**Background**

Hospitals, shopping centres and schools have long hard-floored corridors to clean and too few people to push a machine along them. Their cleaning contractors need a driverless floor scrubber dryer that wets, scrubs and dries the floor in one pass while the public walks past. We sell it through cleaning-equipment dealers, who also train the users and service the machines. Volume is 2,000 a year.

We are a medium-sized machine builder with sheet-metal, machining, welding and assembly shops. Outside firms supply castings, forgings, extrusions, plastics by any common method, rubber, springs, electronics and catalogue units.

**Goals**

- Clean at least 1,500 m² an hour at full width and speed.
- Run for 3 hours on one charge, with no water refill in that time.
- Hold at least 20 L of clean water and 15 L of recovered water.
- Turn round in a 1.2 m aisle.
- Climb a 6% ramp with full tanks, and stay put on it when power fails.
- Let cleaners change brushes and wiper blades, and rinse the tanks, without tools.
- Let one person push it away when it is dead.

**Constraints**

- It passes an 800 mm clear doorway. Length is at most 1,000 mm, to share a small lift with an attendant. Height is at most 1,200 mm, so that people see over it.
- Mass with battery but without water is at most 180 kg.
- The electrical system is 24 V nominal, to suit the sites' chargers.
- It slows near people, stops when any side touches something, and never drives down a stair. An emergency stop is within reach of a standing adult.
- It works indoors on wet floors with alkaline and mildly acidic detergents, at 5 to 40 °C, daily.
- Standards are IEC 60335-2-72 and IEC 63327.

**Design reasoning**

## What the corridor asks

At the mass limit, with about 40 kg of water, the robot weighs 220 kg. A 6% ramp then pulls it back with 220 x 9.81 x 0.06 = 130 N. Rolling resistance at 2% adds 43 N, so the wheels must push 173 N with brushes and blades raised.

At a brisk walk of 1.1 m/s, 1,500 m²/h needs a path at least 380 mm wide. At 20 ml/m² that area takes 90 L in three hours. Carrying it all would more than double the water's weight and need as much room again for the dirty water, so the robot filters its water and uses it again.

## Fitting brushes, blades and wheels into one metre

| Choice | Taken | Rejected, and why |
|---|---|---|
| Brushes | Two 228 mm discs side by side | One 380 mm disc adds 152 mm of length: about 1,010 mm long, and 1.22 m to turn |
| Drive | Two rear wheels, one front caster | A middle axle with casters at both ends turns tighter, but four supports can unload a drive wheel on uneven floor |
| Squeegee | Between brushes and drive wheels | Behind the wheels, the tyres run in the wet film, where slip also spoils the odometry |
| Water | One tank, divided by a fold | Two tanks need two mouths, covers and seals |

The discs stand 232 mm apart between centres and turn in opposite directions, so their side forces cancel. They scrub 460 mm. The rear blade spans 594 mm, 67 mm more on each side.

## Letting the tools follow the floor

Two parallel links, 122 mm between pivots, keep the deck level through 46 mm of lift. A 500 N self-locking actuator pulls it up by a rope. When the deck is down the rope is slack, so the deck's own weight, about 17 kg, loads the bristles. With friction of 0.35, each brush needs 0.35 x 83 N x 0.093 m = 2.7 N m; its motor gives 4.5 N m.

The squeegee trails from a vertical post and swings 12° each way. A 138 N spring presses it down, and two small casters limit how far the blades bend. A second actuator and rope lift it.

## Two waters under one lid

The clean side is about 376 x 213 x 333 mm, or 26.7 L. The filter bowls take 3.2 L of that, which leaves about 23 L. The waste side holds about 17 L when its ball float shuts off the fan. The fold's crest is the weir, about 50 mm above that level, so dirty water does not slop over in a stop.

A pump returns waste water through 50 and 30 micron cartridges. Grooves 16 mm deep stiffen the end walls against the fan's vacuum.

## Torque at the wheel

Each 150 W motor gives 0.57 N m. Through a 30:1 planetary reducer at 88% efficiency, the wheel gets 0.57 x 30 x 0.88 = 15 N m. Two wheels of 125 mm radius push 240 N, against the 173 N needed. The peak is 35 N m a wheel, within the reducer's 40 N m.

The worst bearing case has all the weight on the drive wheels, 1,080 N each, with 320 N sideways at the floor. The outer 6005 bearing then carries (1,080 x 29 + 320 x 125) / 21 = 3.4 kN, about half its static rating. The dished wheel puts the tyre's middle only 8 mm outside that bearing.

A 1 N m spring-applied brake on each motor holds 2 x 30 / 0.125 = 480 N at the floor.

## Touching people gently

A laser scanner, two downward depth cameras and ultrasonic sensors watch the surroundings. Near anything, the scanner must hold the robot to 0.1 m/s; the model is still set for 0.2.

The bumper slides 15 mm against two springs, 50 N at rest and 104 N pushed in. Two inductive switches sense steel flags that move away from them, so a bump, a missing bumper and a broken lead all remove the forward enable. Reverse stays available.

The stop button opens two channels. One drops the contactor for drives, brushes and fan. The other cuts brakes, driver enables, pumps and valve, so the brakes fall in without software.

## Pieces and how they are made

| Family | Material | Process | What it asks of the shape |
|---|---|---|---|
| Base plate 10 mm, side frames 4 mm, tank tray 6 mm, bumper carrier 6 mm | Steel S235 | Laser, brake, powder; frame welded | Flat blanks, inside bends of 1.25 thicknesses |
| Deck, links, squeegee metalwork | Stainless 304 | Laser, brake or rolls, passivated | Plain arcs for rolled strips |
| Motor housings, axle noses, brush hubs | Aluminium 6061-T6 | Turned, anodised | Nose bearing and seal seats bored in one chucking |
| Axles | Steel C45 | Turned, nickel plated | Keyseats milled from one side |
| Tank | HDPE | Rotationally moulded | 6 mm wall, 1° draft, routed mouth |
| Hood, lid, lower shell, waist band, bumper | PP | Injection moulded | Draft; most cross holes drilled in a jig |
| Brow, console, caps, pods | ABS | Injection moulded | Walls of 2.5 to 3 mm |
| Blades and skirts | Natural rubber | Die cut | Flat strips, curved on fitting |

At 2,000 sets a year, moulds suit the curved shells. Sheet steel suits the frame, where many holes are likely to change.

Motors, reducers, brakes, wheels, actuators, pumps, fan, filters, battery, drivers and sensors are bought.

## Power left, water right

The mean draw is estimated at 640 W: fan 280, brushes 180, traction 50, computer and sensors 66, and 64 for the rest. Three hours take 1,920 Wh; a 25.6 V, 80 Ah battery holds 2,048 Wh.

Drivers and contactors hang on the left side frame, pumps and valve on the right. Cable trunks climb both masts through slit grommets, so plugs need not pass through them. Deck and bumper leads have slack. The drain hose runs in one length past the rear door.

## Building it and opening it

1. Weld and coat the frame; fit electronics, pumps, fan and actuators.
2. Build the drives on the bench and bolt them in, then hang deck and squeegee arm.
3. Lower the tank in, already fitted out on its tray.
4. Add waist band, masts, battery, hood and console.
5. Slide on the lower shell, then fit bumper, squeegee and brushes.

Service runs backwards from the last step. Four screws free the bumper, which drops 20 mm and comes forward. Two more free the lower shell.

## Check against the brief

| Target | Verdict |
|---|---|
| 1,500 m²/h | Met by width and speed: 0.46 x 1.1 x 3,600 = 1,820 |
| 3 h on a charge | Missed as the battery ages: 2.6 h at 80% capacity. A new one has only 128 Wh to spare on paper, which a 5 °C hall or a little more drag may take, and has to be tested. The battery must grow to 120 Ah, which then still gives 120 x 25.6 x 0.8 / 640 = 3.8 h, for about 10 kg more and a larger bay; the frame, tray, rear mast and shells round that bay have to be worked out |
| No refill in 3 h | To be tested with real dirt in the filters |
| 20 L and 15 L | Met: about 23 and 17 L |
| 1.2 m aisle | Met: 758 mm swept by the front rollers + 317 mm to the swung squeegee = 1.08 m, before touch edges |
| 800 mm door | Met: 618 mm with the squeegee swung out |
| Length, height | Met: about 860 and 1,010 mm; a battery half as long again adds 78 mm to the length, about 940 in all, before a rear touch edge |
| 180 kg | 150 kg estimated, 160 with the larger battery; to be weighed |
| 6% ramp, full | Force met with the tools raised, 240 N against 173; grip, and scrubbing uphill, to be tested |
| Hold without power | Brake torque met, 480 N against 130; grip to be tested |
| Tool-free care | Met: magnetic brushes, thumb screws on the blades, lift-off tank cover |
| Push when dead | Two knobs free the brakes, three turns each; pushing effort to be tested |
| 24 V | Voltage met: 25.6 V battery. The sites' chargers aren't shown to suit it: they must charge lithium cells and feed the socket's pilot pin, or it stays dead. The buyer has to name them; any that don't fit need replacing |
| Slow near people, avoid stairs | To be tested |
| Stop on touch at any side | Missed at flanks and rear: only the front senses contact |
| Reachable emergency stop | Met: on top of the console, about 1 m up |
| Detergents, 5 to 40 °C, daily use | To be tested |
| Both standards | To be tested |

Four of the open points need more detail:

- **Flanks.** Rollers and ultrasonic sensors guard them, but neither senses a touch. Pressure-sensitive edges must line both flanks and the rear, outside the rollers and squeegee tips, and stop the wheels; their give and the size they add have to be worked out, within the 125 mm left in the aisle and the 60 mm left in length. The model that follows has neither these edges nor the larger battery, and it can't be released without them.
- **Bumper stroke.** The bumper has 13 mm left once it trips. From 0.2 m/s, 480 N stops 220 kg in 9 mm, so only about 20 ms would remain for reaction. The scanner's limit must therefore come down to 0.1 m/s, where braking takes 2.3 mm and leaves 107 ms; cleaning near people and walls gets slower. The bumper is a last resort at creep speed. Whether switches, driver and brakes react in that time, and the tyres grip, must be measured on a wet floor and down a ramp.
- **Tight turns.** At a 0.65 m turning radius, the outer brush edge and the swung blade tip both run at 1.00 m. Tighter turns leave a wet edge that needs another pass. People could slip on it, so before such a turn the robot shuts the water valve, lifts the brushes clear of the floor and then runs straight for 0.45 m. The brushes' front edges lie 0.42 m ahead of the rear blade, which so dries the whole track first. What the raised brushes pass over, in that run and in the turn, stays unscrubbed and needs another pass. Whether nozzles and raised brushes still drip in the turn has to be tested.
- **Middle strip.** The discs are 4 mm apart, and the bristles must splay to close that gap. A trial has to show that they do; if not, the discs must be staggered.

design.py (build123d, millimetres) builds the pieces and their assembly, and ends with product, the parts list, where each made piece names the folder of its shop programs. Its other words: bodies: what moves as one, the first standing still; joins: how the copies of a body hold; joints: a tree, each at 0 in the pose drawn; stops: copies that meet at the end of a range; loops: pins that close a linkage; couples: gears, screws, belts and cables; rolls: how it runs on the floor; springs: their two ends; cables: drawn only; order: each copy with the way it comes from, and how far; show: about six seconds of the product at work; along: threaded on before the wire is fixed; carries: the load of its use; yearly: how many are made in a year; spec: the ratings, loads, sizes and flows of such a product; drives: what moves each axis; tools: tool points with their payload; unit: two parts of one bought reducer or screw. Part 1 of 5:

FILE: design.py
"""Driverless floor scrubber dryer. It faces -y; y = 0 is the foot of the hood's nose, and its left is +x."""
import functools
import math

from build123d import *


SIDES = (-1, 1)
LOW = (Align.CENTER, Align.CENTER, Align.MIN)
HIGH = (Align.CENTER, Align.CENTER, Align.MAX)
CUT = Mode.SUBTRACT
CLEAR = {3: 3.4, 4: 4.5, 5: 5.5, 6: 6.6, 8: 9, 10: 11}  # clearance holes
PITCH = {3: 0.5, 4: 0.7, 5: 0.8, 6: 1, 8: 1.25, 10: 1.5}
DRAFT = math.tan(math.radians(1))
BEND = 1.25  # inside bend radius, in sheet thicknesses
PIN_HOLE, BUSH_SEAT = 10.2, 12  # for clevis pins of 10 and their bushes
SEAT, JOURNAL, END_PLAY = 0.01, 0.01, 0.3  # a bearing slides into its seat (H7) and is tight on its journal (m5); its end play
BUSH_OVERSIZE = 0.08  # of a polymer bush before it is pressed in
CLINCH = {4: (5.4, 7.9, 2), 6: (8.7, 11, 4)}  # self-clinching nuts: hole, body, height
WELD_NUTS = {5: (7, 0.7, 10, 4), 8: (10.5, 0.9, 14, 6.5)}  # DIN 929: hole, height of the collar, across flats, height


def both(*points):
    """Each point and its mirror image across x."""
    return [(s * p[0], *p[1:]) for p in points for s in SIDES]


def grid(xs, ys):
    return [(x, y) for x in xs for y in ys]


def circle_of(radius, count, start=0, centre=(0, 0)):
    return [(centre[0] + radius * math.cos(a), centre[1] + radius * math.sin(a)) for a in (math.radians(start + 360 * k / count) for k in range(count))]


def facing(origin, turn=0, lean=0):
    """An upright plane that looks forward, then is turned toward +x and leans back; its y points up."""
    t, l = math.radians(turn), math.radians(lean)
    return Plane(origin, x_dir=(math.cos(t), math.sin(t), 0), z_dir=(math.sin(t) * math.cos(l), -math.cos(t) * math.cos(l), math.sin(l)))


def top(z):
    return Plane.XY.offset(z)


def shifted(plane, u, v, height=0):
    return Plane(plane.location * Pos(u, v, height))


# ---- Skin. Outlines are rows of (u, v, corner radius); plans give the half at +x.
WALL, THIN_WALL = 4, 3
RAKE = math.tan(math.radians(3))  # the waist band rises toward the rear
REAR_Y = 690
SKIRT_Z, STEP_Z, STEP_RISE, NAVY_Z, BAND_Z, HOOD_Z = 228, 300, 13, 484, 571, 574
NAVY_FOOT = [(151, -43, 14), (231, 32, 14), (231, REAR_Y + 6, 14)]
NAVY_KNEE = [(150, -37, 14), (229, 36, 14), (226, REAR_Y + 2, 14)]
NAVY_WAIST = [(147, -25, 14), (222, 43, 14), (219.5, REAR_Y + 1, 14)]
NAVY_TOP = [(146, -13, 14), (218, 50, 14), (218, REAR_Y, 14)]
CREASE_FROM, CREASE_TO = 60, 492  # the step sweeps up the flank from this y to this height
WHEEL_ARCH = [(425, 200, 0), (455, 270, 60), (530, 308, 60), (650, 308, 20), (720, 600, 0), (800, 600, 0), (800, 200, 0)]
NOSE_EYE_Z, NOSE_FOOT, NOSE_TOP, NOSE_HALF, NOSE_PROUD = 281, 232, 361, 43, 6  # the low housing
NOSE_LEAN = math.degrees(math.atan2(NAVY_KNEE[0][1] - NAVY_FOOT[0][1], STEP_Z - SKIRT_Z + 10))
NOSE_FACE = shifted(facing((0, NAVY_KNEE[0][1], STEP_Z), lean=NOSE_LEAN), 0, NOSE_EYE_Z - STEP_Z, NOSE_PROUD)
NOSE_WINDOW, NOSE_SINK = (32, 38, 3, (0, -3)), 2  # the recess round its sensor
NOSE_SEAT = NOSE_FACE.offset(-NOSE_SINK)
BAND_FOOT = [(148, -22, 18), (222, 42, 18), (219.5, REAR_Y + 1, 14)]
BAND_KNEE = [(147, -19, 18), (220, 45, 18), (218, REAR_Y - 0.5, 14)]
BAND_TOP = [(144, -1, 18), (216.5, 59, 18), (217, REAR_Y - 1.5, 14)]
HORN_ROWS, HORN_HOLE, NOSE_HOLE = (-18, 22), 24.5, 18.5
BAND_PODS = [(facing((0, -27, 521), lean=3), 112, (-34, 34)), *((facing((s * 204, 15, 523), s * 52, 3), 40, (0,)) for s in SIDES),
             *((facing((s * 225, 325, 539), s * 90, 3), 40, (0,)) for s in SIDES)]  # face, width, columns of horns
HORNS = [shifted(plane, u, v) for plane, _, columns in BAND_PODS for u, v in grid(columns, HORN_ROWS)]
FRONT_NOTCH = [(72, 470, 0), (96, 526, 6), (158, 526, 6), (182, 470, 0)]  # x, z
SIDE_NOTCH = [(72, 470, 0), (96, 530, 6), (160, 533, 6), (196, 470, 0)]  # y, z
LIP_WIDTH, LIP_PROUD = 13, 3  # the raised lip round each notch
DECK_OPENING = [(118, 12, 10), (134, 88, 10), (199, 96, 10), (199, 612, 10), (146, 620, 10), (146, 672, 10)]
COLUMNS, WELL_Z = both((158, 68), (178, 648)), 560  # the spacers that carry the waist band
SHELL_OPENING = [*DECK_OPENING[:2], (207, 96, 10), (207, 720, 0)]  # the lower shell is open at the back and slides off forward
SHELL_X, SHELL_SCREWS, SHELL_SPACER, SHELL_REST = 227.2, [(610, 422)], 20, 13
SHELL_SEATS = [facing((s * SHELL_X, y, z), s * 90) for y, z in SHELL_SCREWS for s in SIDES]
CHAMFER_Z, SHELF_Z, BROW_Y, BROW_KNEE = 700, 716, 140, (128, 746)
HOOD_FOOT = [(145, -3, 12), (218.5, 57, 12), (218.5, REAR_Y + 1, 14)]
HOOD_NOSE = [(145, 11, 12), (216, 69, 12), (216, REAR_Y - 1.5, 14)]
HOOD_SHELF = [(142, 30, 12), (215.7, 82, 12), (215.7, REAR_Y - 2, 14)]
HOOD_CREASES = [(132, 80), (172, 12), (200, 12), (217, 0)]  # x, radius
HOOD_ROWS = [(-20, 795, 789, 762, 672), (BROW_Y, 843, 837, 808, 738), (250, 876, 869, 842, 788), (380, 920, 912, 888, 848),
             (490, 950, 942, 920, 884), (600, 958, 950, 928, 888), (720, 950, 942, 920, 878)]  # y, then the height of each crease
CONSOLE_Y, CONSOLE_Z = 600, 795
LID_T, LID_GAP, LEDGE, LID_OPEN = 3.5, 1.5, 4, 80
LID_PLAN = [(119, 238, 10), (134, 560, 4)]
SCOOP = [(230, 88, 19), (250, 87, 17), (275, 86, 10), (305, 84, 5), (400, 78, 4), (480, 73, 3.5), (526, 70, 1)]  # y, half width, rise
HINGE_PAD, HINGE_X, HINGE_Y, HINGE_Z, HINGE_LEAF = (142, 522, 945), 75, 563, 950, 15
HINGE_HOLES = both((HINGE_X - 12, 0), (HINGE_X + 12, 0))
LID_BOSSES, HOOD_BOSSES = both((108, 330, 889)), both((150, 330, 885))  # for the lid's two tethers
BROW_FACE = facing((0, 48, 742), lean=10)
BROW_ROOF = facing((0, 60, 808), lean=64)
BROW_FLANKS = [facing((s * 216.6, 104, 782), s * 88.5, 1) for s in SIDES]
EYES, EYE_SIZE, EYE_FLOOR, EYE_DEPTH = [shifted(BROW_FACE, s * 76, 35) for s in SIDES], (62, 40), (28, 26), 15
EYE_FRAME, EYE_PROUD = 4, 1.2
LENS_HOLES = [shifted(eye, 0, 2, -EYE_DEPTH) for eye in EYES]
SKY, SKY_WINDOW, SKY_SINK, SKY_HOLE = shifted(BROW_ROOF, 0, 46), (40, 58), 1.2, (0, -9)
BROW_SCREWS, SKY_BORE, LENS_BORE, MARKER_BORE = both((124, 69)), 20, 18, 12
ARCH = [(110, 969, 200), (200, 959, 60), (264, 927, 22), (261, 850, 40), (226, CONSOLE_Z, 5)]  # x, z, radius
ARCH_Y, ARCH_DEPTH = CONSOLE_Y + 2, 20
ARCH_SCREWS = both((170, 876))
PODS, POD_SIZE, POD_EYE, POD_SCREW = [facing((s * 237, ARCH_Y, 879)) for s in SIDES], (40, 86, 22), (0, 18), (0, -24)
POD_BORE, LAMP_BORE, OUTLET_BORE = 14, 10, 14
CONSOLE_FRONT = ARCH_Y + ARCH_DEPTH + 0.5
CONSOLE_FACE = facing((0, REAR_Y - 7, 880), 180, 4)
CONSOLE_SEAT = CONSOLE_FACE.offset(-THIN_WALL - 0.08)
SCREEN_WINDOW, SCREEN_SCREWS = (218, 132), grid((-117, 117), (-62, 62))  # 10 inch
CONSOLE_BUTTONS, CONSOLE_SCREWS, PANEL_HOLE = both((165, 22)), both((160, -52)), 22.5
STOP_SPOT, BEACON_SPOT = (0, 641), (156, 648)
CHIN_Z, BUMPER_Z, WING_Z, GAP_Z, BUMPER_TOP = 38, 80, 104, 215, 222
# Bumper sections from the front round to the wing: (x, y) at the hem, (x, y, z) at shoulder and crown, (x, y) at the top
BUMPER_ROWS = [((0, -106), (0, -102, 135), (0, -89, 192), (0, -22)), ((80, -105), (80, -101, 135), (80, -88, 192), (70, -22)),
               ((150, -103), (150, -99, 135), (148, -86, 192), (125, -22)), ((205, -100), (204, -97, 135), (194, -76, 184), (162, -18)),
               ((250, -96), (248, -93, 138), (231, -56, 190), (192, -4)), ((276, -72), (273, -70, 142), (252, -34, 194), (211, 14)),
               ((278, -25), (275, -25, 142), (255, 4, 196), (220, 40)), ((267, 50), (264, 50, 142), (251, 62, 198), (222, 80)),
               ((257, 150), (255, 150, 142), (247, 150, 198), (222, 150)), ((253, 260), (251, 260, 142), (244, 260, 198), (222, 260)),
               ((253, 345), (251, 345, 142), (243, 345, 194), (220, 340)), ((265, 392), (263, 394, 142), (248, 396, 182), (212, 385)),
               ((290, 425), (288, 427, 146), (268, 432, 176), (204, 418)), ((296, 470), (294, 470, 148), (274, 468, 178), (196, 445)),
               ((280, 508), (279, 506, 148), (262, 496, 178), (186, 458)), ((235, 522), (235, 520, 148), (226, 507, 178), (165, 464)),
               ((170, 506), (170, 504, 148), (168, 492, 178), (110, 456)), ((0, 490), (0, 488, 148), (0, 478, 178), (0, 446))]
BUMPER_HEM = [(200, 0, 0), (230, BUMPER_Z - 2, 0), (300, WING_Z, 30), (580, WING_Z, 0), (580, 0, 0)]  # y, z
BUMPER_OPENING = [(148, -42, 20), (226, 30, 20), (226, 600, 0)]
LAMPS, LAMP_SIZE, LAMP_LENS, LAMP_SCREWS = [facing((s * 111, -84, 163), lean=18) for s in SIDES], (164, 46, 8), (118, 34), both((69, 0))
LAMP_BRIDGE = facing((0, -85, 163), lean=18)  # the recess runs on from lamp to lamp above this
ROLLERS, ROLLER_D, ROLLER_Z, ROLLER_T, HUB_LENGTH = both((248, -64), (252, 440)), 98, 112, 15, 19.5
BUMPER_BOSSES = both((261, -28), (275, 470))

# ---- Frame
BASE_Z, BASE_TOP, FRAME_X, FRAME_REAR, FRAME_T = 228, 238, 203, 676, 4
BASE_PLAN = [(135, -28, 10), (FRAME_X + 2, 40, 10), (FRAME_X + 2, 490, 4), (150, 490, 4), (150, FRAME_REAR - 1, 6)]
BASE_WINDOW = [(174, 97, 45), (174, 215, 45), (31, 215, 6), (26, 179, 14)]  # the deck's motors and links rise through here
TRAY_Z, TRAY_T = 470, 6
TRAY_SCREWS, DOOR_SCREWS, PANEL_SCREWS = both((184, 110), (184, 612)), both((184, 317), (184, 410)), both((184, 440))
DOOR_T, DOOR_TOP, DOOR_TABS, DOOR_HOSE = 2, 427, ((306, 328), (372, 452)), (-174, 350)  # the drain hose leaves between the tabs
PANEL_TOP, PANEL_UNITS = 519, grid((40, 76, 114, 152), (446,))  # control fuse, main fuse, main switch, charging socket
DRAIN_CLIP = Plane((FRAME_T - FRAME_X, 650, DOOR_HOSE[1]), x_dir=(0, 0, -1), z_dir=(1, 0, 0))
FRONT_MAST = (128, 80, 130)  # half width, front, back
FRONT_MAST_FEET, FRONT_MAST_SCREWS, FRONT_DUCT = both((55, 100)), both((110, 91)), (0, 92)
REAR_MAST, RIB_X = (135, 606, 668), 112
REAR_MAST_FEET, REAR_MAST_SCREWS, REAR_DUCT, DUCT_D = both((100, 645)), both((55, 648)), (0, 648), 24
HANDLE_X, HANDLE_Y, HANDLE_D, HANDLE_WALL, HANDLE_R, HANDLE_END = 165, 733, 22, 4, 44, 620
HANDLE_Z, HANDLE_SCREWS, HEAD_ROOM = CONSOLE_Z - WALL - FRAME_T - HANDLE_D / 2, both((HANDLE_X, 640), (HANDLE_X, 662)), 12
HOOD_BACK = facing((0, REAR_Y - 3, HANDLE_Z), 180)
HOSE_CLIP = shifted(facing((0, REAR_Y + 1, HOOD_Z - 15), 180, 1), -10, 126)
BRACKET_T, CAMERA_Y = 2, 106
CAMERAS, SKY_CAMERA = [(hole.origin.X, hole.origin.Z) for hole in LENS_HOLES], (0, 786)
CAMERA_SCREWS = both((10, 0))
LOW_LASER, LASER_SCREWS, HUB_AT, HUB_SIZE, HUB_SCREWS = (0, 6), both((38, 0)), (0, 50), (100, 30, 24), both((58, 0))
HUB_SOCKETS = grid((-40, -24, -8, 8, 24, 40), (-7, 7))  # one for each horn
DEPTH_FACE, DEPTH_CAMERAS, DEPTH_SIZE, DEPTH_SCREWS = facing((0, 14, 518), lean=-30), both((122, 0)), (52, 22, 24), both((18, 0))  # they look down through the front notches
TERMINAL_FACE, TERMINAL_SIZE, TERMINAL_SCREWS = facing((105, CONSOLE_FRONT + BRACKET_T, 824), 180), (60, 30, 20), both((22, 0))
BOX = (168, 42, 92, 440)  # electronics box: half width, front, back, top
BOX_FEET, BOX_GROMMETS, BOX_BORE, COVER_SCREWS = both((140, 64)), grid((-130, -90, 50, 90, 130), (410,)), 28, [(50, 275), (50, 405)]
COMPUTER_AT, COMPUTER_SCREWS = (-88, 320), grid((-50, 50), (-50, 50))  # VESA 100
BOARD_AT, BOARD_SIZE, BOARD_HOLES, STANDOFF = (72, 325), (150, 100), grid((-69, 0, 69), (-44, 44)), 10
PLUGS = {"24 V in": (-68, -16), "CAN computer": (60, 6), "CAN traction": (60, -4), "CAN brushes": (60, -14), "Brakes": (60, -24),  # pin 1 of each socket on the board
         **{name: (x, 42) for name, x in zip(("Contactor", "Dosing", "Recycling", "Valve", "Headlights", "Markers", "Console"), (-60, -46, -33, -20, 9, 23.5, 38))},
         **{name: (x, -42) for name, x in zip(("Stop", "Charger", "Right bumper", "Left bumper", "Field", "Clean level", "Waste level", "Sonar hub", "Sonar nose"),
                                              (-60, -40, -31, -19.5, 8, 17, 26, 35, 49))}}
BATTERY_Y, BATTERY_SIZE, BATTERY_SCREWS = 592, (290, 156, 188), both((100, 526), (100, 658))
BATTERY_SOCKET, PLUG_LENGTH = facing((85, 645, 412), 90), 40  # in a recess at the battery's upper rear corner
PIPE_Y, EAR_R, EAR_ANGLES, FAN_HEIGHT, MOUNT_T = 460, 62, (15, 165, 270), 186, 15
FAN_AT, FAN_EARS, FAN_Z = (96, PIPE_Y), [circle_of(EAR_R, 1, angle)[0] for angle in EAR_ANGLES], BASE_TOP + MOUNT_T
FAN_FEET = [(FAN_AT[0] + x, FAN_AT[1] + y) for x, y in FAN_EARS]
OUTLET_AT, OUTLET_D, OUTLET_END, EXHAUST_R, EXHAUST_END = (-30, 110), 36, 72, 36, BASE_Z - 12  # the fan's outlet, and the hose that leads its air out under the robot
EXHAUST_AT = (FAN_AT[0] + OUTLET_AT[0], PIPE_Y - OUTLET_END - EXHAUST_R)
DRIVE_LEADS, BUMPER_LEADS = both((17, 498)), both((138, 20))
# Units that hang inside the side frames: side, y, z, length, height, depth
UNITS = {"traction driver": (1, 290, 298, 150, 96, 38), "brush driver": (1, 290, 404, 150, 96, 38), "contactor": (1, 545, 405, 60, 56, 44),
         "charge relay": (1, 622, 330, 60, 56, 44), "return bar": (1, 450, 385, 76, 30, 28), "converter": (1, 535, 325, 76, 60, 30),
         "dosing pump": (-1, 290, 300, 130, 66, 60), "recycling pump": (-1, 425, 330, 130, 66, 60), "valve": (-1, 255, 400, 46, 60, 40)}
PUMP_PORTS, VALVE_PORT, BARB_D = [(14, 34), (38, 34)], (-16, 24), 8.8  # barbs for tube 8 x 11

# ---- Traction; along a drive, z is the distance from the robot's middle
AXLE_Y, AXLE_Z, RIM_R, TYRE_WIDTH, TYRE_OUT, RATIO = 600, 125, 100, 50, 203, 30
CHEEKS = [facing((0, AXLE_Y, AXLE_Z), s * 90).location for s in SIDES]
DRIVES = [Plane((0, AXLE_Y, AXLE_Z), x_dir=(0, 1, 0), z_dir=(s, 0, 0)).location for s in SIDES]  # x points to the rear on both
CHEEK_X, CHEEK_T, CHEEK_BORE, TIE_Y, MOTOR_D, STATOR_D, LEAD_BORE = 146, 8, 107, AXLE_Y - 62, 100, 80, 7
ENCODER_Z, BRAKE_Z, SHIELD_Z, HOUSING_Z, STATOR_Z, RIB_Z, REDUCER_Z, SPIGOT_Z, FLANGE_Z = 8, 18, 38, 48, 56, 84, 100, 143, 156
SMALL_BEARING, AXLE_BEARING, SEAL = (12, 28, 8, 17.1), (25, 47, 12, 32), (25, 40, 7)  # 6001, 6005: bore, outside, width, inner ring
OUTER_BEARING_Z, NOSE_END, HUB_Z, HUB_END = 164, 185, 186, 212.5
DRIVE_BOLTS, HOUSING_SCREWS, REDUCER_SCREWS = circle_of(62, 4, 45), circle_of(45, 4), circle_of(35.5, 4, 45)
BRAKE_SCREWS, ENCODER_SCREWS, CAP_SCREWS, LEAD_HOLES = circle_of(26.5, 3, 60), circle_of(16, 2, 90), circle_of(62, 3, 90), grid((-30.5,), (-17.5, 17.5))
RING_D, RING_CORD, RING_GROOVE = 97, 2.5, 3.4  # the O-ring that seals the cap, squeezed by 24%
RING_Z, CAP_BORE, CAP_WALL, CAP_START, CAP_END, CAP_STEP = HOUSING_Z - RING_GROOVE / 2, MOTOR_D + 0.8, 2.5, 2, 60, 30
CAP_SCREW_Z, CAP_ANGLES, SOCKET_BORE = 54, (20, 200), 16.2
SOCKET_FACE = Plane((-42, 0, 17), x_dir=(0, 1, 0), z_dir=(-1, 0, -DRAFT))
BRAKE_R, RELEASE_Z, RELEASE_TURNS, RELEASE_LENGTH = 31, 24, 3, 68  # the knob that frees a brake by hand
RELEASE_FACE = Plane((BRAKE_R, 0, RELEASE_Z), x_dir=(0, 1, 0), z_dir=(1, 0, 0))
AXLE_THREAD, HOUSING_THREAD, CAP_THREAD = (8, 16), (5, 14), (3, 6.5)  # size, depth
AXLE_KEY, ROTOR_KEYS = (133, 6, 16, 20), [(30, 3, 8, 10), (114.5, 3, 8, 10)]  # DIN 6885: middle, width, length, shaft
WHEEL_KEY = (HUB_END - 13, 6, 25, 20)  # 22 of it bears: 64 MPa at 35 Nm
AXLE_KEYS = [AXLE_KEY, (WHEEL_KEY[0] + 2, 6, WHEEL_KEY[2] + 4, 20)]  # the wheel's keyseat runs out at the end
# Turned pieces: where they begin, then (diameter, end) for each step outside and inside
HOUSING = (HOUSING_Z, [(MOTOR_D, CHEEK_X)], [(STATOR_D, RIB_Z), (70, REDUCER_Z - 1), (STATOR_D, CHEEK_X)])  # it seats on the nose alone; its rib stands clear of the reducer
SHIELD = (SHIELD_Z, [(MOTOR_D, HOUSING_Z - RING_GROOVE), (RING_D, HOUSING_Z), (STATOR_D - 0.04, HOUSING_Z + 3)], [(23, SHIELD_Z + 2 - END_PLAY), (SMALL_BEARING[1] + SEAT, HOUSING_Z + 3)])
AXLE_NOSE = (SPIGOT_Z, [(STATOR_D - 0.04, CHEEK_X), (142, FLANGE_Z), (60, NOSE_END)], [(AXLE_BEARING[1] + SEAT, OUTER_BEARING_Z + AXLE_BEARING[2] + END_PLAY), (SEAL[1], NOSE_END)])
AXLE = (123, [(19.98, SPIGOT_Z), (AXLE_BEARING[0] + JOURNAL, SPIGOT_Z + AXLE_BEARING[2]), (30, OUTER_BEARING_Z), (AXLE_BEARING[0] + JOURNAL, HUB_Z), (19.98, HUB_END - 0.5)], [])
ROTOR_SHAFT = (10, [(7.97, 19), (9.97, SHIELD_Z + 2), (SMALL_BEARING[0] + JOURNAL, HOUSING_Z), (15.96, REDUCER_Z), (SMALL_BEARING[0] + JOURNAL, REDUCER_Z + 9), (9.97, 120)], [])

# ---- Caster and brush deck
CASTER_Y, CASTER_Z, CASTER_TRAIL, CASTER_D, CASTER_HALF, CASTER_T = -15, 103, 25, 75, 56, 6
CASTER_BOLTS = grid((-29, 29), (CASTER_Y - 26, CASTER_Y + 26))
BRUSHES, BRUSH_D, BRISTLES, BRUSH_TOP, MOTOR_TOP = both((116, 155)), 228, 28, 46, 290
DECK_Z, DECK_TOP, DECK_R, DECK_LIFT = 73, 79, 123, 46
MOTOR_SCREWS, NOZZLE_AT = circle_of(40, 4, 45), (0, -66)
SKIRT_ARC, SKIRT_TURN, SKIRT_ANGLES, SKIRT_SCREW_Z = 186, 30, (-84, -28, 28, 84), 57
# Rolled strips: inner radius, thickness, lower and upper edge, arc, angles of the holes, their size and height
DECK_RIM = (DECK_R - 4, 4, 43, DECK_Z, SKIRT_ARC, SKIRT_ANGLES, 4, SKIRT_SCREW_Z)
SPLASH_SKIRT = (DECK_R, 2, 6, 68, SKIRT_ARC, SKIRT_ANGLES, CLEAR[4], SKIRT_SCREW_Z)
SKIRT_STRAP = (DECK_R + 2, 1.5, 48, 66, SKIRT_ARC, SKIRT_ANGLES, CLEAR[4], SKIRT_SCREW_Z)
LINK_Y, LINK_ZS, LINK_RUN, LINK_HALF, LINK_DEPTH, LINK_T = 50, (148, 203), 120, 48.5, 27, 4
TOWER_Y, TOWER_ZS, TOWER_HALF, TOWER_T = LINK_Y + LINK_RUN, [z - DECK_LIFT / 2 for z in LINK_ZS], LINK_HALF - LINK_T - 0.8, 6
LINK_LENGTH, LINK_DROOP = math.hypot(LINK_RUN, DECK_LIFT / 2), math.degrees(math.atan2(DECK_LIFT / 2, LINK_RUN))
# Deck and squeegee hang on ropes, so that both follow the floor when they are down
DECK_ROPE_Y, ROPE_Y = ROPE_YS = (205, 385)
ACTUATOR_Z, ACTUATOR_LENGTH, SPINE_Y, SPINE_GAP, SPINE_HALF = 435, 255, sum(ROPE_YS) / 2, 18, 28
SPINE_FEET = [(31, -17), (31, 17)]
BRUSH_HUB = (BRUSH_TOP, [(62, 71)], [(24, 56), (16, 71)])
HUB_WASHER = (6.4, 22, 3)  # it spans the bore and clamps the hub to the shaft's shoulder: hole, outside, thickness
DRIVE_PINS, PIN_SEAT, MAGNETS, MAGNET_SEAT, HUB_KEY = circle_of(22, 3, 60), 6.05, circle_of(21.5, 3), (12.1, 3), 5
COLLAR = (BASE_Z, [(37.6, BASE_TOP), (44, 264)], [(32.2, 264)])

# ---- Squeegee
POST_Y, PIVOT_Z, SWING, TILT, STOP_R = 290, 75, 12, 17, 48
CHANNEL_Z, SQUEEGEE_TOP, WALL_Z, WALL_T, BLADE_T, STRAP_T, STRAP_ZS, BLADE_SCREW_Z = 50, 54, 16, 4, 3, 1.5, (22, 44), 33
REAR_ARC, FRONT_ARC = (456, 700, 25), (424, 980, 17)  # the blade's seat: y of its middle, radius, half angle
BLADE_SCREWS = (-0.96, -0.48, 0, 0.48, 0.96)  # as parts of the half angle
REAR_WALL, REAR_BLADE, REAR_STRAP, FRONT_WALL, FRONT_BLADE, FRONT_STRAP = [
    (radius + inner, t, low, high, 2 * half, [half * k for k in BLADE_SCREWS], hole, BLADE_SCREW_Z) for (_, radius, half), inner, t, low, high, hole in (
        (REAR_ARC, -WALL_T, WALL_T, WALL_Z, CHANNEL_Z, 4), (REAR_ARC, 0, BLADE_T, 0, CHANNEL_Z - 1, CLEAR[4]), (REAR_ARC, BLADE_T, STRAP_T, *STRAP_ZS, CLEAR[4]),
        (FRONT_ARC, 0, WALL_T, WALL_Z, CHANNEL_Z, 4), (FRONT_ARC, -BLADE_T, BLADE_T, 0, CHANNEL_Z - 1, CLEAR[4]), (FRONT_ARC, -BLADE_T - STRAP_T, STRAP_T, *STRAP_ZS, CLEAR[4]))]
NOTCHES = ([FRONT_ARC[2] * k / 5.5 for k in range(-5, 6)], 6, 7)  # they let the water in: angles, width, height
HOSE_AT, STUB_D, STUB_WALL, STUB_TOP = (0, 440), 40, 1.5, 92
KNOBS, END_ROLLERS = both((75, 402)), both((283, 370))
# It is drawn as it lands. At work it sinks level by LIE_OVER, until its pin is at the foot of the yoke's slots and both casters carry;
# the blades then lie over alike along their length. The slots also let it roll with the floor, and the casters' stems take up wear.
LIE_OVER, SMALL_WHEEL_D = 2, 48
SUPPORTS, SUPPORT_TRAIL, SUPPORT_Z, SUPPORT_TOP = both((238, 334)), 16, SMALL_WHEEL_D / 2 + LIE_OVER, 80
LUG_Z, LUG_T, LUG_HALF, LUG_BACK = 65, 4, 12, 378
PRESS_Y, PRESS_D, PRESS_WIRE, PRESS_FREE, SPIGOT_D, SPIGOT_T = POST_Y + 62, 26, 2.8, 106, 19, 8  # the spring: 138 N, which with the weight puts 55 N/m on the blades
YOKE_Z, YOKE_TOP, YOKE_HALF, ARM_HALF, ARM_T, EYE_BOLT_Z = 132, 136, 42, 36.3, 4, 17
STOP_SCREW, STOP_T, SLEEVE_TOP, POST_THREADS = (0, POST_Y + STOP_R), 6, BASE_Z - 1.8, [(8, 16), (10, 24)]  # threads: size, depth
POST = (YOKE_Z - 1.5, [(24.85, BASE_Z)], [])
SLEEVE = (YOKE_TOP, [(36, SLEEVE_TOP - STOP_T), (34, SLEEVE_TOP)], [(28, SLEEVE_TOP)])

# ---- Bumper carrier
# The bumper trips after 2 of its stroke. Near anything the scanner holds the robot to 0.2 m/s, from which it stops in 12 with the brakes' delay.
CARRIER_Z, CARRIER_TOP, BUMP, SLIDE_T = 132, 138, 15, 1.5
CARRIER_PLAN = [(12, -95, 4), (20, -86, 4), (245, -86, 24), (269, -66, 20), (269, -14, 10), (244, 60, 30), (244, 386, 20), (272, 426, 10), (286, 482, 8),
                (210, 482, 4), (210, 458, 4), (168, 436, 6), (168, -22, 20), (142, -55, 10)]  # it lies close behind the shell and takes its knocks
STUDS = both((186, 36), (186, 400))
LUG_Y, HANGER_Y, HANGER_HALF, SPRING_X, SWITCH_X, SPRING_Z = -39, 5, 33, 72, 112, 162
LUG_HALF, LUG_TOP, FLAG_Y, FLAG_TOP, HANGER_FOOT = 13, 189, 16, 169, 150
CARRIER_DROP = FLAG_TOP - HANGER_FOOT + 1  # lowered so far, its flags pass under the hangers
SWITCH_D, SWITCH_BODY, SWITCH_LENGTH = 12, 30, 35
SWITCH_GAP = 1  # set by the switch's thread; it senses at 2, and opens when its flag moves off
SPRING_D, SPRING_WIRE, SPRING_FREE = 13, 1.4, 58  # 50 N from both at rest, 104 N pushed in
STUD_THREADS = [(6, 14), (8, 14)]  # below and above: size, depth
GUIDE_STUD = (CARRIER_Z - SLIDE_T, [(10, CARRIER_TOP + 0.6), (20, BASE_Z)], [])

# ---- Tank
MAT_T = 2
TANK_HALF, TANK_WALL, TANK_Z, TANK_TOP, TANK_EDGE = 194, 6, TRAY_Z + MAT_T, 835, 11
TANK_FRONT, TANK_REAR, TANK_NECK_REAR, BEAD_ZS, BEAD_DEPTH, TANK_STEP_Z = 138, 602, 590, (565, 655), 16, 740
FOLD_Y, FOLD_ROWS = 391, [(28, TANK_Z, 14), (28, 610, 8), (15, 623, 14), (15, TANK_TOP - 5 * TANK_WALL, 14)]  # half width, z, radius; its crest is the weir
MOUTH_AT, MOUTH, NECK_Z, GASKET_WIDTH, GASKET_T = (0, 387), (180, 240, 28), 850, 10, 6
FILTERS, FILTER_PORTS, FLOATS = both((46, 311)), grid((0,), (22, -22)), [(150, 275), (150, 540)]  # ports: inlet, outlet
CLEAN_OUT, RECYCLED_IN, WASTE_OUT = FITTINGS = [(-130, 205), (130, 311), (-130, PIPE_Y)]
PLUG_SEAT, TRANSFER_IN = TRANSFERS = [(-66, 225), (-66, PIPE_Y)]
STEMS = [(x, y + v) for x, y in FILTERS for _, v in FILTER_PORTS]  # their nuts also clamp the tank to its tray
DRAIN_AT, PIPES, PIPE_D, PIPE_WALL, PIPE_FOOT, PIPE_TOPS = (-162, 540), [(0, PIPE_Y), FAN_AT], 40, 2, 446, (770, 783)
STEM_HOLE, DRAIN_HOLE, PIPE_HOLE, FLOAT_HOLE = 20.5, 32.5, 46.5, 36
TRAY_HOLES = [(STEMS, 22), (FITTINGS + TRANSFERS, 36), ([DRAIN_AT], 46), (PIPES, 58)]
SEAL_T, SEAL_FREE = 2, 2.5  # flat seals as squeezed, and as sold
BARB_Z, BARB_LENGTH, TRANSFER_BARB, DRAIN_BARB, BOWL_D, BOWL_Z, CLIP_REACH = 436, 16, 16.8, 26, 84, 12, 25
# The float's seat lies above the lip of the inlet elbow: an overfilled waste side runs off down the suction pipe, not the air pipe
CAGE_X, CAGE_TURN, BALL_D, BALL_SEAT, BALL_LIFT = 54, 135, 44, 32, 40
BALL_Z = -math.sqrt(BALL_D ** 2 - BALL_SEAT ** 2) / 2 - BALL_LIFT  # under the seat, at rest


# ======== Drawing aids

def whole(half):
    """A closed outline from its half at +x."""
    return [*half, *((-u, v, r) for u, v, r in reversed(half))]


def oblong(width, height, r=0, at=(0, 0)):
    return [(at[0] + i * width / 2, at[1] + j * height / 2, r) for i, j in ((1, -1), (1, 1), (-1, 1), (-1, -1))]


def inset(points, d):
    """An outline with every side moved inward by d; its corner radii follow."""
    corners = [Vector(u, v) for u, v, _ in points]
    sense = math.copysign(1, sum(a.cross(b).Z for a, b in zip(corners, corners[1:] + corners[:1])))
    moved = []
    for k, (here, (_, _, r)) in enumerate(zip(corners, points)):
        a, b = (here - corners[k - 1]).normalized(), (corners[(k + 1) % len(corners)] - here).normalized()
        spot = here + Vector(-(a + b).Y, (a + b).X) * (sense * d / (1 + a.dot(b)))
        moved.append((spot.X, spot.Y, r and max(r - math.copysign(1, a.cross(b).Z * sense) * d, 0.8)))
    return moved


def ring(points, place):
    """A closed wire with round corners; place(u, v) says where a point of the outline lies."""
    corners, turns, edges = [Vector(u, v) for u, v, _ in points], [], []
    for k, (here, (_, _, r)) in enumerate(zip(corners, points)):
        a, b = (corners[k - 1] - here).normalized(), (corners[(k + 1) % len(corners)] - here).normalized()
        half = math.radians(a.get_angle(b)) / 2
        turns.append([here + a * (r / math.tan(half)), here + (a + b).normalized() * (r / math.sin(half) - r), here + b * (r / math.tan(half))] if r else [here])
    for turn, following in zip(turns, turns[1:] + turns[:1]):
        if len(turn) > 1:
            edges.append(Edge.make_three_point_arc(*(place(p.X, p.Y) for p in turn)))
        run = [Vector(place(p.X, p.Y)) for p in (turn[-1] + (following[0] - turn[-1]) * (k / 8) for k in range(9))]
        if (run[8] - run[0]).length > 1e-4:
            straight = (run[4] - (run[0] + run[8]) / 2).length < 0.01
            edges.append(Edge.make_line(run[0], run[8]) if straight else Edge.make_spline(run, parameters=list(range(9))))
    return Wire(edges)


def level(z, rake=0):
    return lambda x, y: (x, y, z + rake * y)


def on(plane, height=0):
    return lambda u, v: plane.from_local_coords((u, v, height))


def sketch(points, plane=Plane.XY, height=0):
    """An outline as a face that looks along the plane's normal."""
    face = Face(ring(points, on(plane, height)))
    return face if face.normal_at().dot(plane.z_dir) > 0 else -face


def folded(path, t, plane, height=0):
    """The section of a bent sheet: path is one face of it, and the metal lies to the path's left."""
    spots = [Vector(p) for p in path]
    ways = [(b - a).normalized() for a, b in zip(spots, spots[1:])]
    near, far = [], []
    for spot, a, b in zip(spots, ways[:1] + ways, ways + ways[-1:]):
        turn, other = a.cross(b).Z, spot + Vector(-(a + b).Y, (a + b).X) * (t / (1 + a.dot(b)))
        bent = abs(turn) > 1e-6
        near.append((spot.X, spot.Y, bent * t * (BEND + (turn > 0))))
        far.append((other.X, other.Y, bent * t * (BEND + (turn < 0))))
    return sketch(near + far[::-1], plane, height)


def ruled(*rings):
    """A ruled loft whose flat sides are true planes."""
    return Solid(Shell([Face(f.outer_wire()) if f.is_planar else f for f in Solid.make_loft(rings, ruled=True).faces()]))


def prism(points, start, end, plane=Plane.XY, taper=0, true_at=None):
    """An outline drawn along the plane's normal; it narrows by taper per mm and has its own size at true_at."""
    true_at = start if true_at is None else true_at
    if not taper:
        return Solid.extrude(sketch(points, plane, start), plane.z_dir * (end - start))
    return ruled(*(ring(inset(points, taper * (h - true_at)), on(plane, h)) for h in (start, end)))


def bore(planes, points, d, depth=None, above=0):
    """Holes into one plane or several: to a depth, or through a wall that lies there."""
    depth, above = (depth, above) if depth else (11, 7)
    with Locations([plane.location * Pos(u, v, above) for plane in (planes if isinstance(planes, list) else [planes]) for u, v in points]):
        Cylinder(d / 2, depth + above, align=HIGH, mode=CUT)


def trim(plane, d=0):
    """Takes off what lies in front of a plane, set back by d."""
    split(bisect_by=plane.offset(-d), keep=Keep.BOTTOM)


def rod(d, start, end, points=((0, 0),), plane=Plane.XY, mode=Mode.ADD):
    """Round features along a plane's normal."""
    with Locations([plane.location * Pos(u, v, min(start, end)) for u, v in points]):
        Cylinder(d / 2, abs(end - start), align=LOW, mode=mode)


def block(width, depth, start, end, r=0, at=(0, 0), plane=Plane.XY, mode=Mode.ADD):
    extrude(sketch(oblong(width, depth, r, at), plane, min(start, end)), abs(end - start), mode=mode)


def hexagon(across_flats, start, end, mode=Mode.ADD):
    extrude(sketch([(x, y, 0) for x, y in circle_of(across_flats / math.sqrt(3), 6)], height=start), end - start, mode=mode)


def spin(points, arc=360, mode=Mode.ADD):
    """Revolves (radius, z) or (radius, z, corner radius) about z, evenly to each side of +x."""
    revolve(sketch([(*p, 0)[:3] for p in points], Plane.XZ).rotate(Axis.Z, -arc / 2 * (arc < 360)), Axis.Z, arc, mode=mode)


def contour(start, steps, inside=False, c=0.5):
    """The (radius, z) line of a stepped shaft or bore, with a chamfer on each edge that stands out."""
    out, line = -1 if inside else 1, []
    for k, (d, end) in enumerate(steps):
        r, lips = d / 2, [not 0 <= j < len(steps) or out * (d - steps[j][0]) > 2 * c for j in (k - 1, k + 1)]
        line += [(r - out * c, start), (r, start + c)] if lips[0] else [(r, start)]
        line += [(r, end - c), (r - out * c, end)] if lips[1] else [(r, end)]
        start = end
    return line


def turned(start, outside, inside):
    spin(contour(start, outside) + (contour(start, inside, True)[::-1] if inside else [(0, outside[-1][1]), (0, start)]))


def tapped(plane, points, d, depth):
    """Blind tapped holes; the tap drill goes three pitches deeper."""
    bore(plane, points, d, depth)
    bore(plane, points, d - PITCH[d], depth + 3 * PITCH[d])


# ======== Skin: each *_body(d) is the outer shape set in by d; each *_moulding() is the piece before it is drilled

def crease(lift):
    return lambda x, y: (x, y, STEP_Z + lift + (CREASE_TO - STEP_Z) * (max(y - CREASE_FROM, 0) / (REAR_Y - CREASE_FROM)) ** 1.3)


def raked(z):
    return Plane((0, 0, z), x_dir=(1, 0, 0), z_dir=(0, -RAKE, 1))


def wells(floor, d, rim):
    """Screw wells that sink from a shell's top flange to its seats"""
    with Locations([(x, y, floor + WALL - d) for x, y in COLUMNS]):
        Cone(7.5 + d * 0.8, 7.5 + d * 0.8 + 2 * DRAFT * (rim - floor), rim - floor, align=LOW, mode=CUT)


def boss(inside, x, y, z):
    """A boss for a 4.2 tapping screw, which hangs from a shell's roof down to z"""
    foot = Plane((x, y, z))
    spot, normal = max(inside.find_intersection_points(Axis(foot.origin, (0, 0, 1))), key=lambda hit: hit[0].Z)
    length = spot.Z - z + 25
    tower = Solid.make_cone(4.3, 4.3 + 0.6 * DRAFT * length, length, foot) - Solid.make_cone(1.7, 1.7 - 0.5 * DRAFT * length, length, foot)
    return tower.split(Plane(spot, z_dir=normal).offset(THIN_WALL / 2), Keep.BOTTOM)


@functools.cache
def navy_body(d):
    with BuildPart() as body:
        plans = (NAVY_FOOT, NAVY_KNEE, NAVY_WAIST, NAVY_TOP)
        places = (level(SKIRT_Z - 10 - d / 3), crease(-d / 3), crease(STEP_RISE - d / 3), level(NAVY_Z - d, RAKE))
        add(ruled(*(ring(inset(whole(plan), d), place) for plan, place in zip(plans, places))))
    return body.part


def lower_shell_moulding():
    with BuildPart() as shell:
        add(navy_body(0))
        add(navy_body(WALL), mode=CUT)
        trim(top(SKIRT_Z).reverse())
        add(prism(WHEEL_ARCH, -250, 250, Plane.YZ), mode=CUT)
        add(prism(whole(SHELL_OPENING), 400, NAVY_Z + 50, taper=DRAFT, true_at=NAVY_Z + 50), mode=CUT)
        add([prism(oblong(11, 50, 4, (x, y + 19)), NAVY_Z - 12, NAVY_Z + 20, taper=DRAFT, true_at=NAVY_Z + 5) for x, y in COLUMNS[:2]], mode=CUT)  # forks for the front spacers
    return shell.part


def make_lower_shell():
    with BuildPart() as shell:
        add(lower_shell_moulding())
        bore(NOSE_FACE.offset(-NOSE_PROUD), [(0, 0)], NOSE_HOLE)
        bore(SHELL_SEATS, [(0, 0)], CLEAR[4])
    return shell.part


@functools.cache
def nose_body(d):
    """The low housing follows the step of the lower shell."""
    foot, knee = (NOSE_FACE.from_local_coords((0, v)) for v in (-70, STEP_Z + 3 - NOSE_EYE_Z))
    flank = [(foot.Y, foot.Z, 0), (knee.Y, knee.Z, 6), (-31, STEP_Z + STEP_RISE + 3, 6), (-26, NOSE_TOP + 20, 0), (10, NOSE_TOP + 20, 0), (10, foot.Z, 0)]
    face = whole([(NOSE_HALF, NOSE_FOOT, 3), (NOSE_HALF, STEP_Z + 10, 30), (NOSE_HALF - 4, NOSE_TOP, 6)])
    with BuildPart() as body:
        add(prism(inset(face, d), 10, 60, Plane.XZ, 2 * DRAFT, 30))
        add(prism(inset(flank, d), -60, 60, Plane.YZ), mode=Mode.INTERSECT)
        add(prism(inset(oblong(*NOSE_WINDOW), -d), -NOSE_SINK - d, 1, NOSE_FACE, -0.25, -d), mode=CUT)
    return body.part


def nose_housing_moulding():
    with BuildPart() as shell:
        add(nose_body(0))
        add(nose_body(2.5), mode=CUT)
        add(navy_body(0), mode=CUT)
    return shell.part


def make_nose_housing():
    with BuildPart() as shell:
        add(nose_housing_moulding())
        bore(NOSE_FACE, [(0, 0)], NOSE_HOLE)
    return shell.part


def plain_band(d):
    places = (level(NAVY_Z - 12 - d, RAKE), level(BAND_Z - 18 - d / 2, RAKE), level(BAND_Z - d, RAKE))
    return ruled(*(ring(inset(whole(plan), d), place) for plan, place in zip((BAND_FOOT, BAND_KNEE, BAND_TOP), places)))


def band_notches(grow=0):
    return ([prism(inset([(s * x, z, r) for x, z, r in FRONT_NOTCH], -grow), -32, 60, Plane.XZ) for s in SIDES]
            + [prism(inset(SIDE_NOTCH, -grow), s * 205, s * 240, Plane.YZ) for s in SIDES])


@functools.cache
def band_body(d):
    with BuildPart() as body:
        add(plain_band(d))
        for lip in band_notches(LIP_WIDTH - d):
            add(plain_band(d - LIP_PROUD) & lip)
        for plane, width, _ in BAND_PODS:  # each pod swells out of the band in three steps
            rows = ((0, 0, 0, 17), (1.5, 7, 3, 20), (5, 15, 6, 24), (26, 40, 9, 30))  # depth, growth sideways and upward, radius
            add(ruled(*(ring(inset(oblong(width + 2 * wider, 116 + higher, r, (0, higher / 2 - 19)), d * part), on(plane, -depth - d * (1 - part / 3)))
                        for (depth, wider, higher, r), part in zip(rows, (0, 0.3, 0.6, 0.9)))))
        trim(raked(BAND_Z - 0.5), d)
        wells(WELL_Z, d, BAND_Z + 50)
    return body.part


def waist_band_moulding():
    with BuildPart() as shell:
        add(band_body(0))
        add(band_body(WALL), mode=CUT)
        trim(raked(NAVY_Z + 1.5).reverse())
        add(band_notches(), mode=CUT)
        add(prism(whole(DECK_OPENING), BAND_Z - 10, BAND_Z + 50, taper=DRAFT, true_at=BAND_Z + 30), mode=CUT)
        bore(top(WELL_Z + WALL), COLUMNS, CLEAR[5], WALL + 1, 1)
    return shell.part


def make_waist_band():
    with BuildPart() as shell:
        add(waist_band_moulding())
        bore(HORNS, [(0, 0)], HORN_HOLE)
    return shell.part


@functools.cache
def hood_top(d):
    """The crowned back of the hood with its two shoulder facets, and the sunk pad for the lid's hinges."""
    sections = []
    for y, *heights in HOOD_ROWS:
        half = [(x, z, r) for (x, r), z in zip(HOOD_CREASES, heights)]
        (x0, z0, _), (x1, z1, _) = half[-2:]
        half[-1:] = [(2 * x1 - x0, 2 * z1 - z0, 0), (2 * x1 - x0, HOOD_Z - 60, 0)]
        sections.append(ring(inset(whole(half), d), on(Plane.XZ, -y)))
    half, front, height = HINGE_PAD
    return Solid.make_loft(sections) - prism(inset(oblong(2 * half, 200, 8, (0, front + 112)), -d / 2), height - d, height + 30, taper=-0.8)


def brow_notch(d):
    """The room that the brow takes out of the hood."""
    flank = [(-30, SHELF_Z, 0), (76, SHELF_Z, 0), (*BROW_KNEE, 0), (BROW_Y + 2, 880, 0), (-30, 880, 0)]
    return prism(inset(flank, -d), -240, 240, Plane.YZ)


@functools.cache
def hood_body(d):
    with BuildPart() as body:
        rows = ((HOOD_FOOT, HOOD_Z - 15 - d / 2, 0), (HOOD_NOSE, CHAMFER_Z - d / 2, 0), (HOOD_SHELF, SHELF_Z + 1 - d / 2, 0), (HOOD_SHELF, 1000, 5))
        add(ruled(*(ring(inset(whole(plan), d + lean), level(z)) for plan, z, lean in rows)))
        add(hood_top(d), mode=Mode.INTERSECT)
        add(brow_notch(d), mode=CUT)
        add(prism(inset(oblong(372, 124, 6, (0, 62)), -d), SHELF_Z - d, 900, taper=-DRAFT), mode=CUT)
        add(prism(inset(oblong(600, 200, 0, (0, CONSOLE_Y + 101)), -d), CONSOLE_Z - d, 1000, taper=-DRAFT), mode=CUT)
        seat = prism(inset(whole(LID_PLAN), -LID_GAP - d), 840, 980, taper=-DRAFT / 1.5, true_at=860)
        add(seat - hood_top(LID_T + 0.08 + d), mode=CUT)
    return body.part


def hood_moulding():
    (x0, y0, _), (x1, y1, _) = LID_PLAN
    opening = whole([(66, y0 - 12, 12), (84, y0 + LEDGE, 8), (x0 - LEDGE, y0 + LEDGE, 8), (x1 - LEDGE, y1 - 4, 8)])
    with BuildPart() as shell:
        add(hood_body(0))
        add(hood_body(WALL), mode=CUT)
        trim(raked(HOOD_Z).reverse())
        add(prism(opening, 845, 980, taper=DRAFT, true_at=920), mode=CUT)
        bore([top(SHELF_Z)], FRONT_MAST_SCREWS, CLEAR[6])
        bore(top(CONSOLE_Z), REAR_MAST_SCREWS, CLEAR[6])
        bore(top(CONSOLE_Z), HANDLE_SCREWS, HEAD_ROOM)
        bore([shifted(top(SHELF_Z), *FRONT_DUCT), shifted(top(CONSOLE_Z), *REAR_DUCT)], [(0, 0)], DUCT_D)
        bore(Plane((0, HINGE_Y + HINGE_LEAF, HINGE_PAD[2])), HINGE_HOLES, CLEAR[4])
        add([boss(hood_body(WALL), *spot) for spot in HOOD_BOSSES])
    return shell.part


def make_hood():
    with BuildPart() as shell:
        add(hood_moulding())
        bore(HOOD_BACK, both((HANDLE_X, 0)), HANDLE_D + 2)
        bore(HOSE_CLIP, [(0, 0)], CLEAR[5])
    return shell.part


def crest_at(y):
    return hood_top(0).find_intersection_points(Axis((0, y, 1100), (0, 0, -1)))[0][0].Z


@functools.cache
def lid_body(d):
    """The hood's back with the raised middle panel, which ends in the finger scoop."""
    sections = []
    for y, half, rise in SCOOP:
        z = crest_at(min(y, HINGE_PAD[1] - 8)) - d
        arch = Edge.make_spline([(-half - 22, y, z - 7), (-half, y, z - 0.5), (-half * 0.62, y, z + 0.72 * rise), (0, y, z + rise),
                                 (half * 0.62, y, z + 0.72 * rise), (half, y, z - 0.5), (half + 22, y, z - 7)], parameters=[0, 1, 2.4, 4.6, 6.8, 8.2, 9.2])
        sections.append(Wire([arch, *Wire.make_polygon([arch @ 1, (half, y, z - 30), (-half, y, z - 30), arch @ 0], close=False).edges()]))
    with BuildPart() as body:
        add(Solid.make_loft(sections))
        trim(facing((0, HINGE_PAD[1] - 2, 957), 180, 50), d)
        add(hood_top(d))
    return body.part


def lid_plan(outline=whole(LID_PLAN)):
    return prism(outline, 845, 980, taper=DRAFT / 1.5, true_at=940)


def make_lid():
    with BuildPart() as shell:
        add(lid_body(0))
        add(lid_plan(), mode=Mode.INTERSECT)
        add(lid_body(LID_T), mode=CUT)
        add([boss(lid_body(LID_T), *spot) for spot in LID_BOSSES])
        bore(Plane((0, HINGE_Y - HINGE_LEAF, HINGE_PAD[2])), HINGE_HOLES, CLEAR[4])
    return shell.part


@functools.cache
def brow_body(d):
    with BuildPart() as body:
        add(Solid.make_box(460, 150 + d, 170 + d, Plane((-230, 20, SHELF_Z - 10 - d))))
        for plane in (BROW_FACE, BROW_ROOF, *BROW_FLANKS):
            trim(plane, d)
        for s in SIDES:
            trim(facing(BROW_FACE.origin + Vector(s * 150, 0), s * 13, 10), d)
            trim(Plane((s * 216, 132, 821), z_dir=(s * 0.5, -0.22, 0.84)), d)
        fillet([e for e in body.edges() if e.center().Y < 165 and e.center().Z > SHELF_Z], 6 - d)
        # the lip that runs out over the nose
        add(ruled(ring(inset(whole([(144, 25, 10), (208, 72, 4), (208, 90, 0)]), d), level(SHELF_Z - 8 - d)),
                  ring(inset(whole([(128, 49.5, 10), (172, 60, 4), (172, 90, 0)]), d), level(BROW_FACE.origin.Z + 2 - d / 2))))
        for eye in EYES:
            if not d:
                add(prism(inset(oblong(*EYE_SIZE, 2), -EYE_FRAME), -1, EYE_PROUD, eye, 0.4, 0))
            add(ruled(ring(inset(oblong(*EYE_FLOOR, 4), -d / 2), on(eye, -EYE_DEPTH - d)), ring(inset(oblong(EYE_SIZE[0] - 3, EYE_SIZE[1] - 3, 4), -d * 0.8), on(eye, -3 - d / 2)),
                      ring(inset(oblong(*EYE_SIZE, 5), -d), on(eye, 2))), mode=CUT)
    return body.part


def sky_recess():
    """The seat of the glass; its lower end runs out along the mould's pull."""
    (width, length), run_out = SKY_WINDOW, 5.6
    return ruled(ring(oblong(width, length, 4), on(SKY, -SKY_SINK)), ring(oblong(width + 0.6, length + run_out, 4, (0, -run_out / 2)), on(SKY, 1)))


def brow_moulding():
    with BuildPart() as shell:
        add(brow_body(0))
        add(brow_body(THIN_WALL), mode=CUT)
        add(brow_notch(-1), mode=Mode.INTERSECT)
        add(sky_recess(), mode=CUT)
    return shell.part


def make_brow():
    with BuildPart() as shell:
        add(brow_moulding())
        bore(SKY, [SKY_HOLE], SKY_BORE)
        bore(BROW_ROOF, BROW_SCREWS, CLEAR[4])
        bore(LENS_HOLES, [(0, 0)], LENS_BORE)
        bore(BROW_FLANKS, [(0, 0)], MARKER_BORE)
    return shell.part

@functools.cache
def bumper_net():
    """Even points up each section of the bumper, all round; shoulder and crown are rounded off."""
    half = []
    for (x, y), shoulder, crown, rim in BUMPER_ROWS:
        flare = Vector(x - shoulder[0], y - shoulder[1]).normalized() * (1.5 * DRAFT)
        line = [Vector(x, y, 25) + flare * 85, Vector(x, y, 110), Vector(shoulder), Vector(crown), Vector(*rim, BUMPER_TOP + 4)]
        for _ in range(3):
            line = [line[0], *(a + (b - a) * t for a, b in zip(line, line[1:]) for t in (0.2, 0.8)), line[-1]]
        path = Wire.make_polygon(line, close=False)
        half.append([path.position_at(k / 14) for k in range(15)])
    return half + [[Vector(-p.X, p.Y, p.Z) for p in line] for line in half[-2:0:-1]]


@functools.cache
def bumper_body(d):
    net, rings, steps = bumper_net(), [], [0]
    for a, b in zip(net, net[1:] + net[:1]):
        steps.append(steps[-1] + (a[8] - b[8]).length ** 0.7)
    last = len(net[0]) - 1
    for j in range(last + 1):
        points = []
        for i, line in enumerate(net):
            along = (net[(i + 1) % len(net)][j] - line[j]).normalized() + (line[j] - net[i - 1][j]).normalized()
            out = along.cross(line[min(j + 1, last)] - line[max(j - 1, 0)]).normalized()
            if j in (0, last):  # the end rings stay level
                out = Vector(out.X, out.Y) * ((1 - 0.7 * out.Z) / (1 - out.Z ** 2)) + Vector(0, 0, 0.7)
            points.append(line[j] - out * d)
        rings.append(Wire([Edge.make_spline(points, periodic=True, parameters=steps)]))
    width, height, _ = LAMP_SIZE
    near, far = oblong(width + 6, 120, 8, (0, 58 - height / 2)), oblong(width + 16, 150, 10, (0, 32))
    with BuildPart() as body:
        add(Solid.make_loft(rings))
        add([ruled(ring(inset(near, -d), on(lamp, -d)), ring(inset(far, -d), on(lamp, 42))) for lamp in LAMPS], mode=CUT)
        add(prism(inset(oblong(90, 100, 4, (0, 52)), -d), -d, 40, LAMP_BRIDGE, -0.5), mode=CUT)
    return body.part


def roller_slots(s, reach=340):
    """The room for the two rollers of one side; it opens outward."""
    slots = []
    for (x, y), (y0, y1) in zip(ROLLERS[1::2], ((-105, -14), (386, 492))):
        window = oblong(y1 - y0, HUB_LENGTH + 1.5, 2, ((y0 + y1) / 2, ROLLER_Z + HUB_LENGTH / 2 - 0.3))
        slots.append(prism(window, s * (x - 48 if y < 0 else x - 12), s * reach, Plane.YZ, -s * DRAFT / 1.5))
    return slots


def bumper_front():
    """The bumper seen from the front: its chin, its hem and the dip for the laser."""
    return whole([(82, CHIN_Z, 10), (126, BUMPER_Z, 14), (320, BUMPER_Z, 0), (320, BUMPER_TOP, 0), (165, BUMPER_TOP, 0), (135, GAP_Z, 0)])


def bumper_moulding():
    with BuildPart() as shell:
        add(bumper_body(0))
        add(bumper_body(WALL), mode=CUT)
        add(prism(bumper_front(), -560, 130, Plane.XZ), mode=Mode.INTERSECT)
        add(prism(BUMPER_HEM, -320, 320, Plane.YZ), mode=CUT)
        add(prism(whole(BUMPER_OPENING), 20, 240, taper=DRAFT, true_at=BUMPER_TOP), mode=CUT)
        add([slot for s in SIDES for slot in roller_slots(s)], mode=CUT)
        add([boss(bumper_body(WALL), x, y, CARRIER_TOP) for x, y in BUMPER_BOSSES])
    return shell.part


def make_bumper():
    with BuildPart() as shell:
        add(bumper_moulding())
        bore(LAMPS, LAMP_SCREWS, CLEAR[4])
        bore(LAMPS, [(0, 0)], LAMP_BORE)
    return shell.part


@functools.cache
def arch_body(d):
    with BuildPart() as body:
        add(prism(inset(whole(ARCH), d), -ARCH_Y - ARCH_DEPTH - 2 * d, -ARCH_Y - d, Plane.XZ, DRAFT, -ARCH_Y - ARCH_DEPTH))
        if not d:
            fillet(body.faces().sort_by(Axis.Y)[0].edges(), 2.5)
    return body.part


def make_light_arch():
    with BuildPart() as shell:
        add(arch_body(0))
        add(arch_body(THIN_WALL), mode=CUT)
        with Locations([facing((x, CONSOLE_FRONT, z)) for x, z in ARCH_SCREWS]):  # screw bosses
            Cone(4.2, 4.5, ARCH_DEPTH - 2, align=LOW)
            Cone(1.75, 1.6, ARCH_DEPTH - 2, align=LOW, mode=CUT)
        bore(PODS, [POD_EYE], 20)
        bore(PODS, [POD_SCREW], 4)
    return shell.part


def pod_body(d):
    width, height, depth = POD_SIZE
    with BuildPart() as body:
        add(prism(inset(oblong(width, height, 9), d), -d, depth - d, taper=3 * DRAFT))
        fillet(body.faces().sort_by(Axis.Z)[-1].edges(), 4 - d)
    return body.part


def make_sensor_pod():
    with BuildPart() as shell:
        add(pod_body(0))
        add(pod_body(2.5), mode=CUT)
        with Locations(POD_SCREW):
            Cone(3.5, 3.9, POD_SIZE[2] - 2, align=LOW)
            Cone(1.4, 1.2, POD_SIZE[2] - 3, align=LOW, mode=CUT)
        bore(top(POD_SIZE[2]), [POD_EYE], POD_BORE)
    return shell.part


@functools.cache
def console_body(d):
    with BuildPart() as body:
        add(prism(inset(whole(ARCH), d), -REAR_Y - 10, -CONSOLE_FRONT + d, Plane.XZ, -2 * DRAFT, -CONSOLE_FRONT))
        trim(CONSOLE_FACE, d)
        for s in SIDES:
            trim(facing((s * 214, CONSOLE_FACE.origin.Y, CONSOLE_FACE.origin.Z), s * 140, 2), d)
    return body.part


def console_top(x, y):
    """The console's top at that spot, as a plane."""
    spot, normal = console_body(0).find_intersection_points(Axis((x, y, 1100), (0, 0, -1)))[0]
    return Plane(spot, x_dir=Vector(0, 1, 0).cross(normal), z_dir=normal)


def console_moulding():
    with BuildPart() as shell:
        add(console_body(0))
        add(console_body(THIN_WALL), mode=CUT)
        add(prism(oblong(384, 20, 0, (0, CONSOLE_Z)), -REAR_Y + 4.5, -CONSOLE_Y, Plane.XZ, -DRAFT), mode=CUT)  # for the bracket's foot
        add(prism(oblong(*SCREEN_WINDOW, 4, (0, CONSOLE_FACE.origin.Z)), -REAR_Y - 10, -REAR_Y + 25, Plane.XZ, -DRAFT, -REAR_Y), mode=CUT)
    return shell.part


def make_console():
    with BuildPart() as shell:
        add(console_moulding())
        bore(CONSOLE_FACE, CONSOLE_BUTTONS, PANEL_HOLE)
        bore(CONSOLE_FACE, CONSOLE_SCREWS, CLEAR[5])
        bore(CONSOLE_FACE, SCREEN_SCREWS, CLEAR[3])
        bore([console_top(*STOP_SPOT), console_top(*BEACON_SPOT)], [(0, 0)], PANEL_HOLE)
    return shell.part


def make_roller():
    r, z = ROLLER_D / 2, ROLLER_T
    with BuildPart() as roller:
        spin([(4.1, 0), (8, 0), (8.3, z - 4, 2), (r - 4.7, z - 4, 2), (r - 4.4, 0), (r, 0, 2), (r - 0.4, z, 4), (8.2, z), (8, HUB_LENGTH), (4.1, HUB_LENGTH)])
    return roller.part
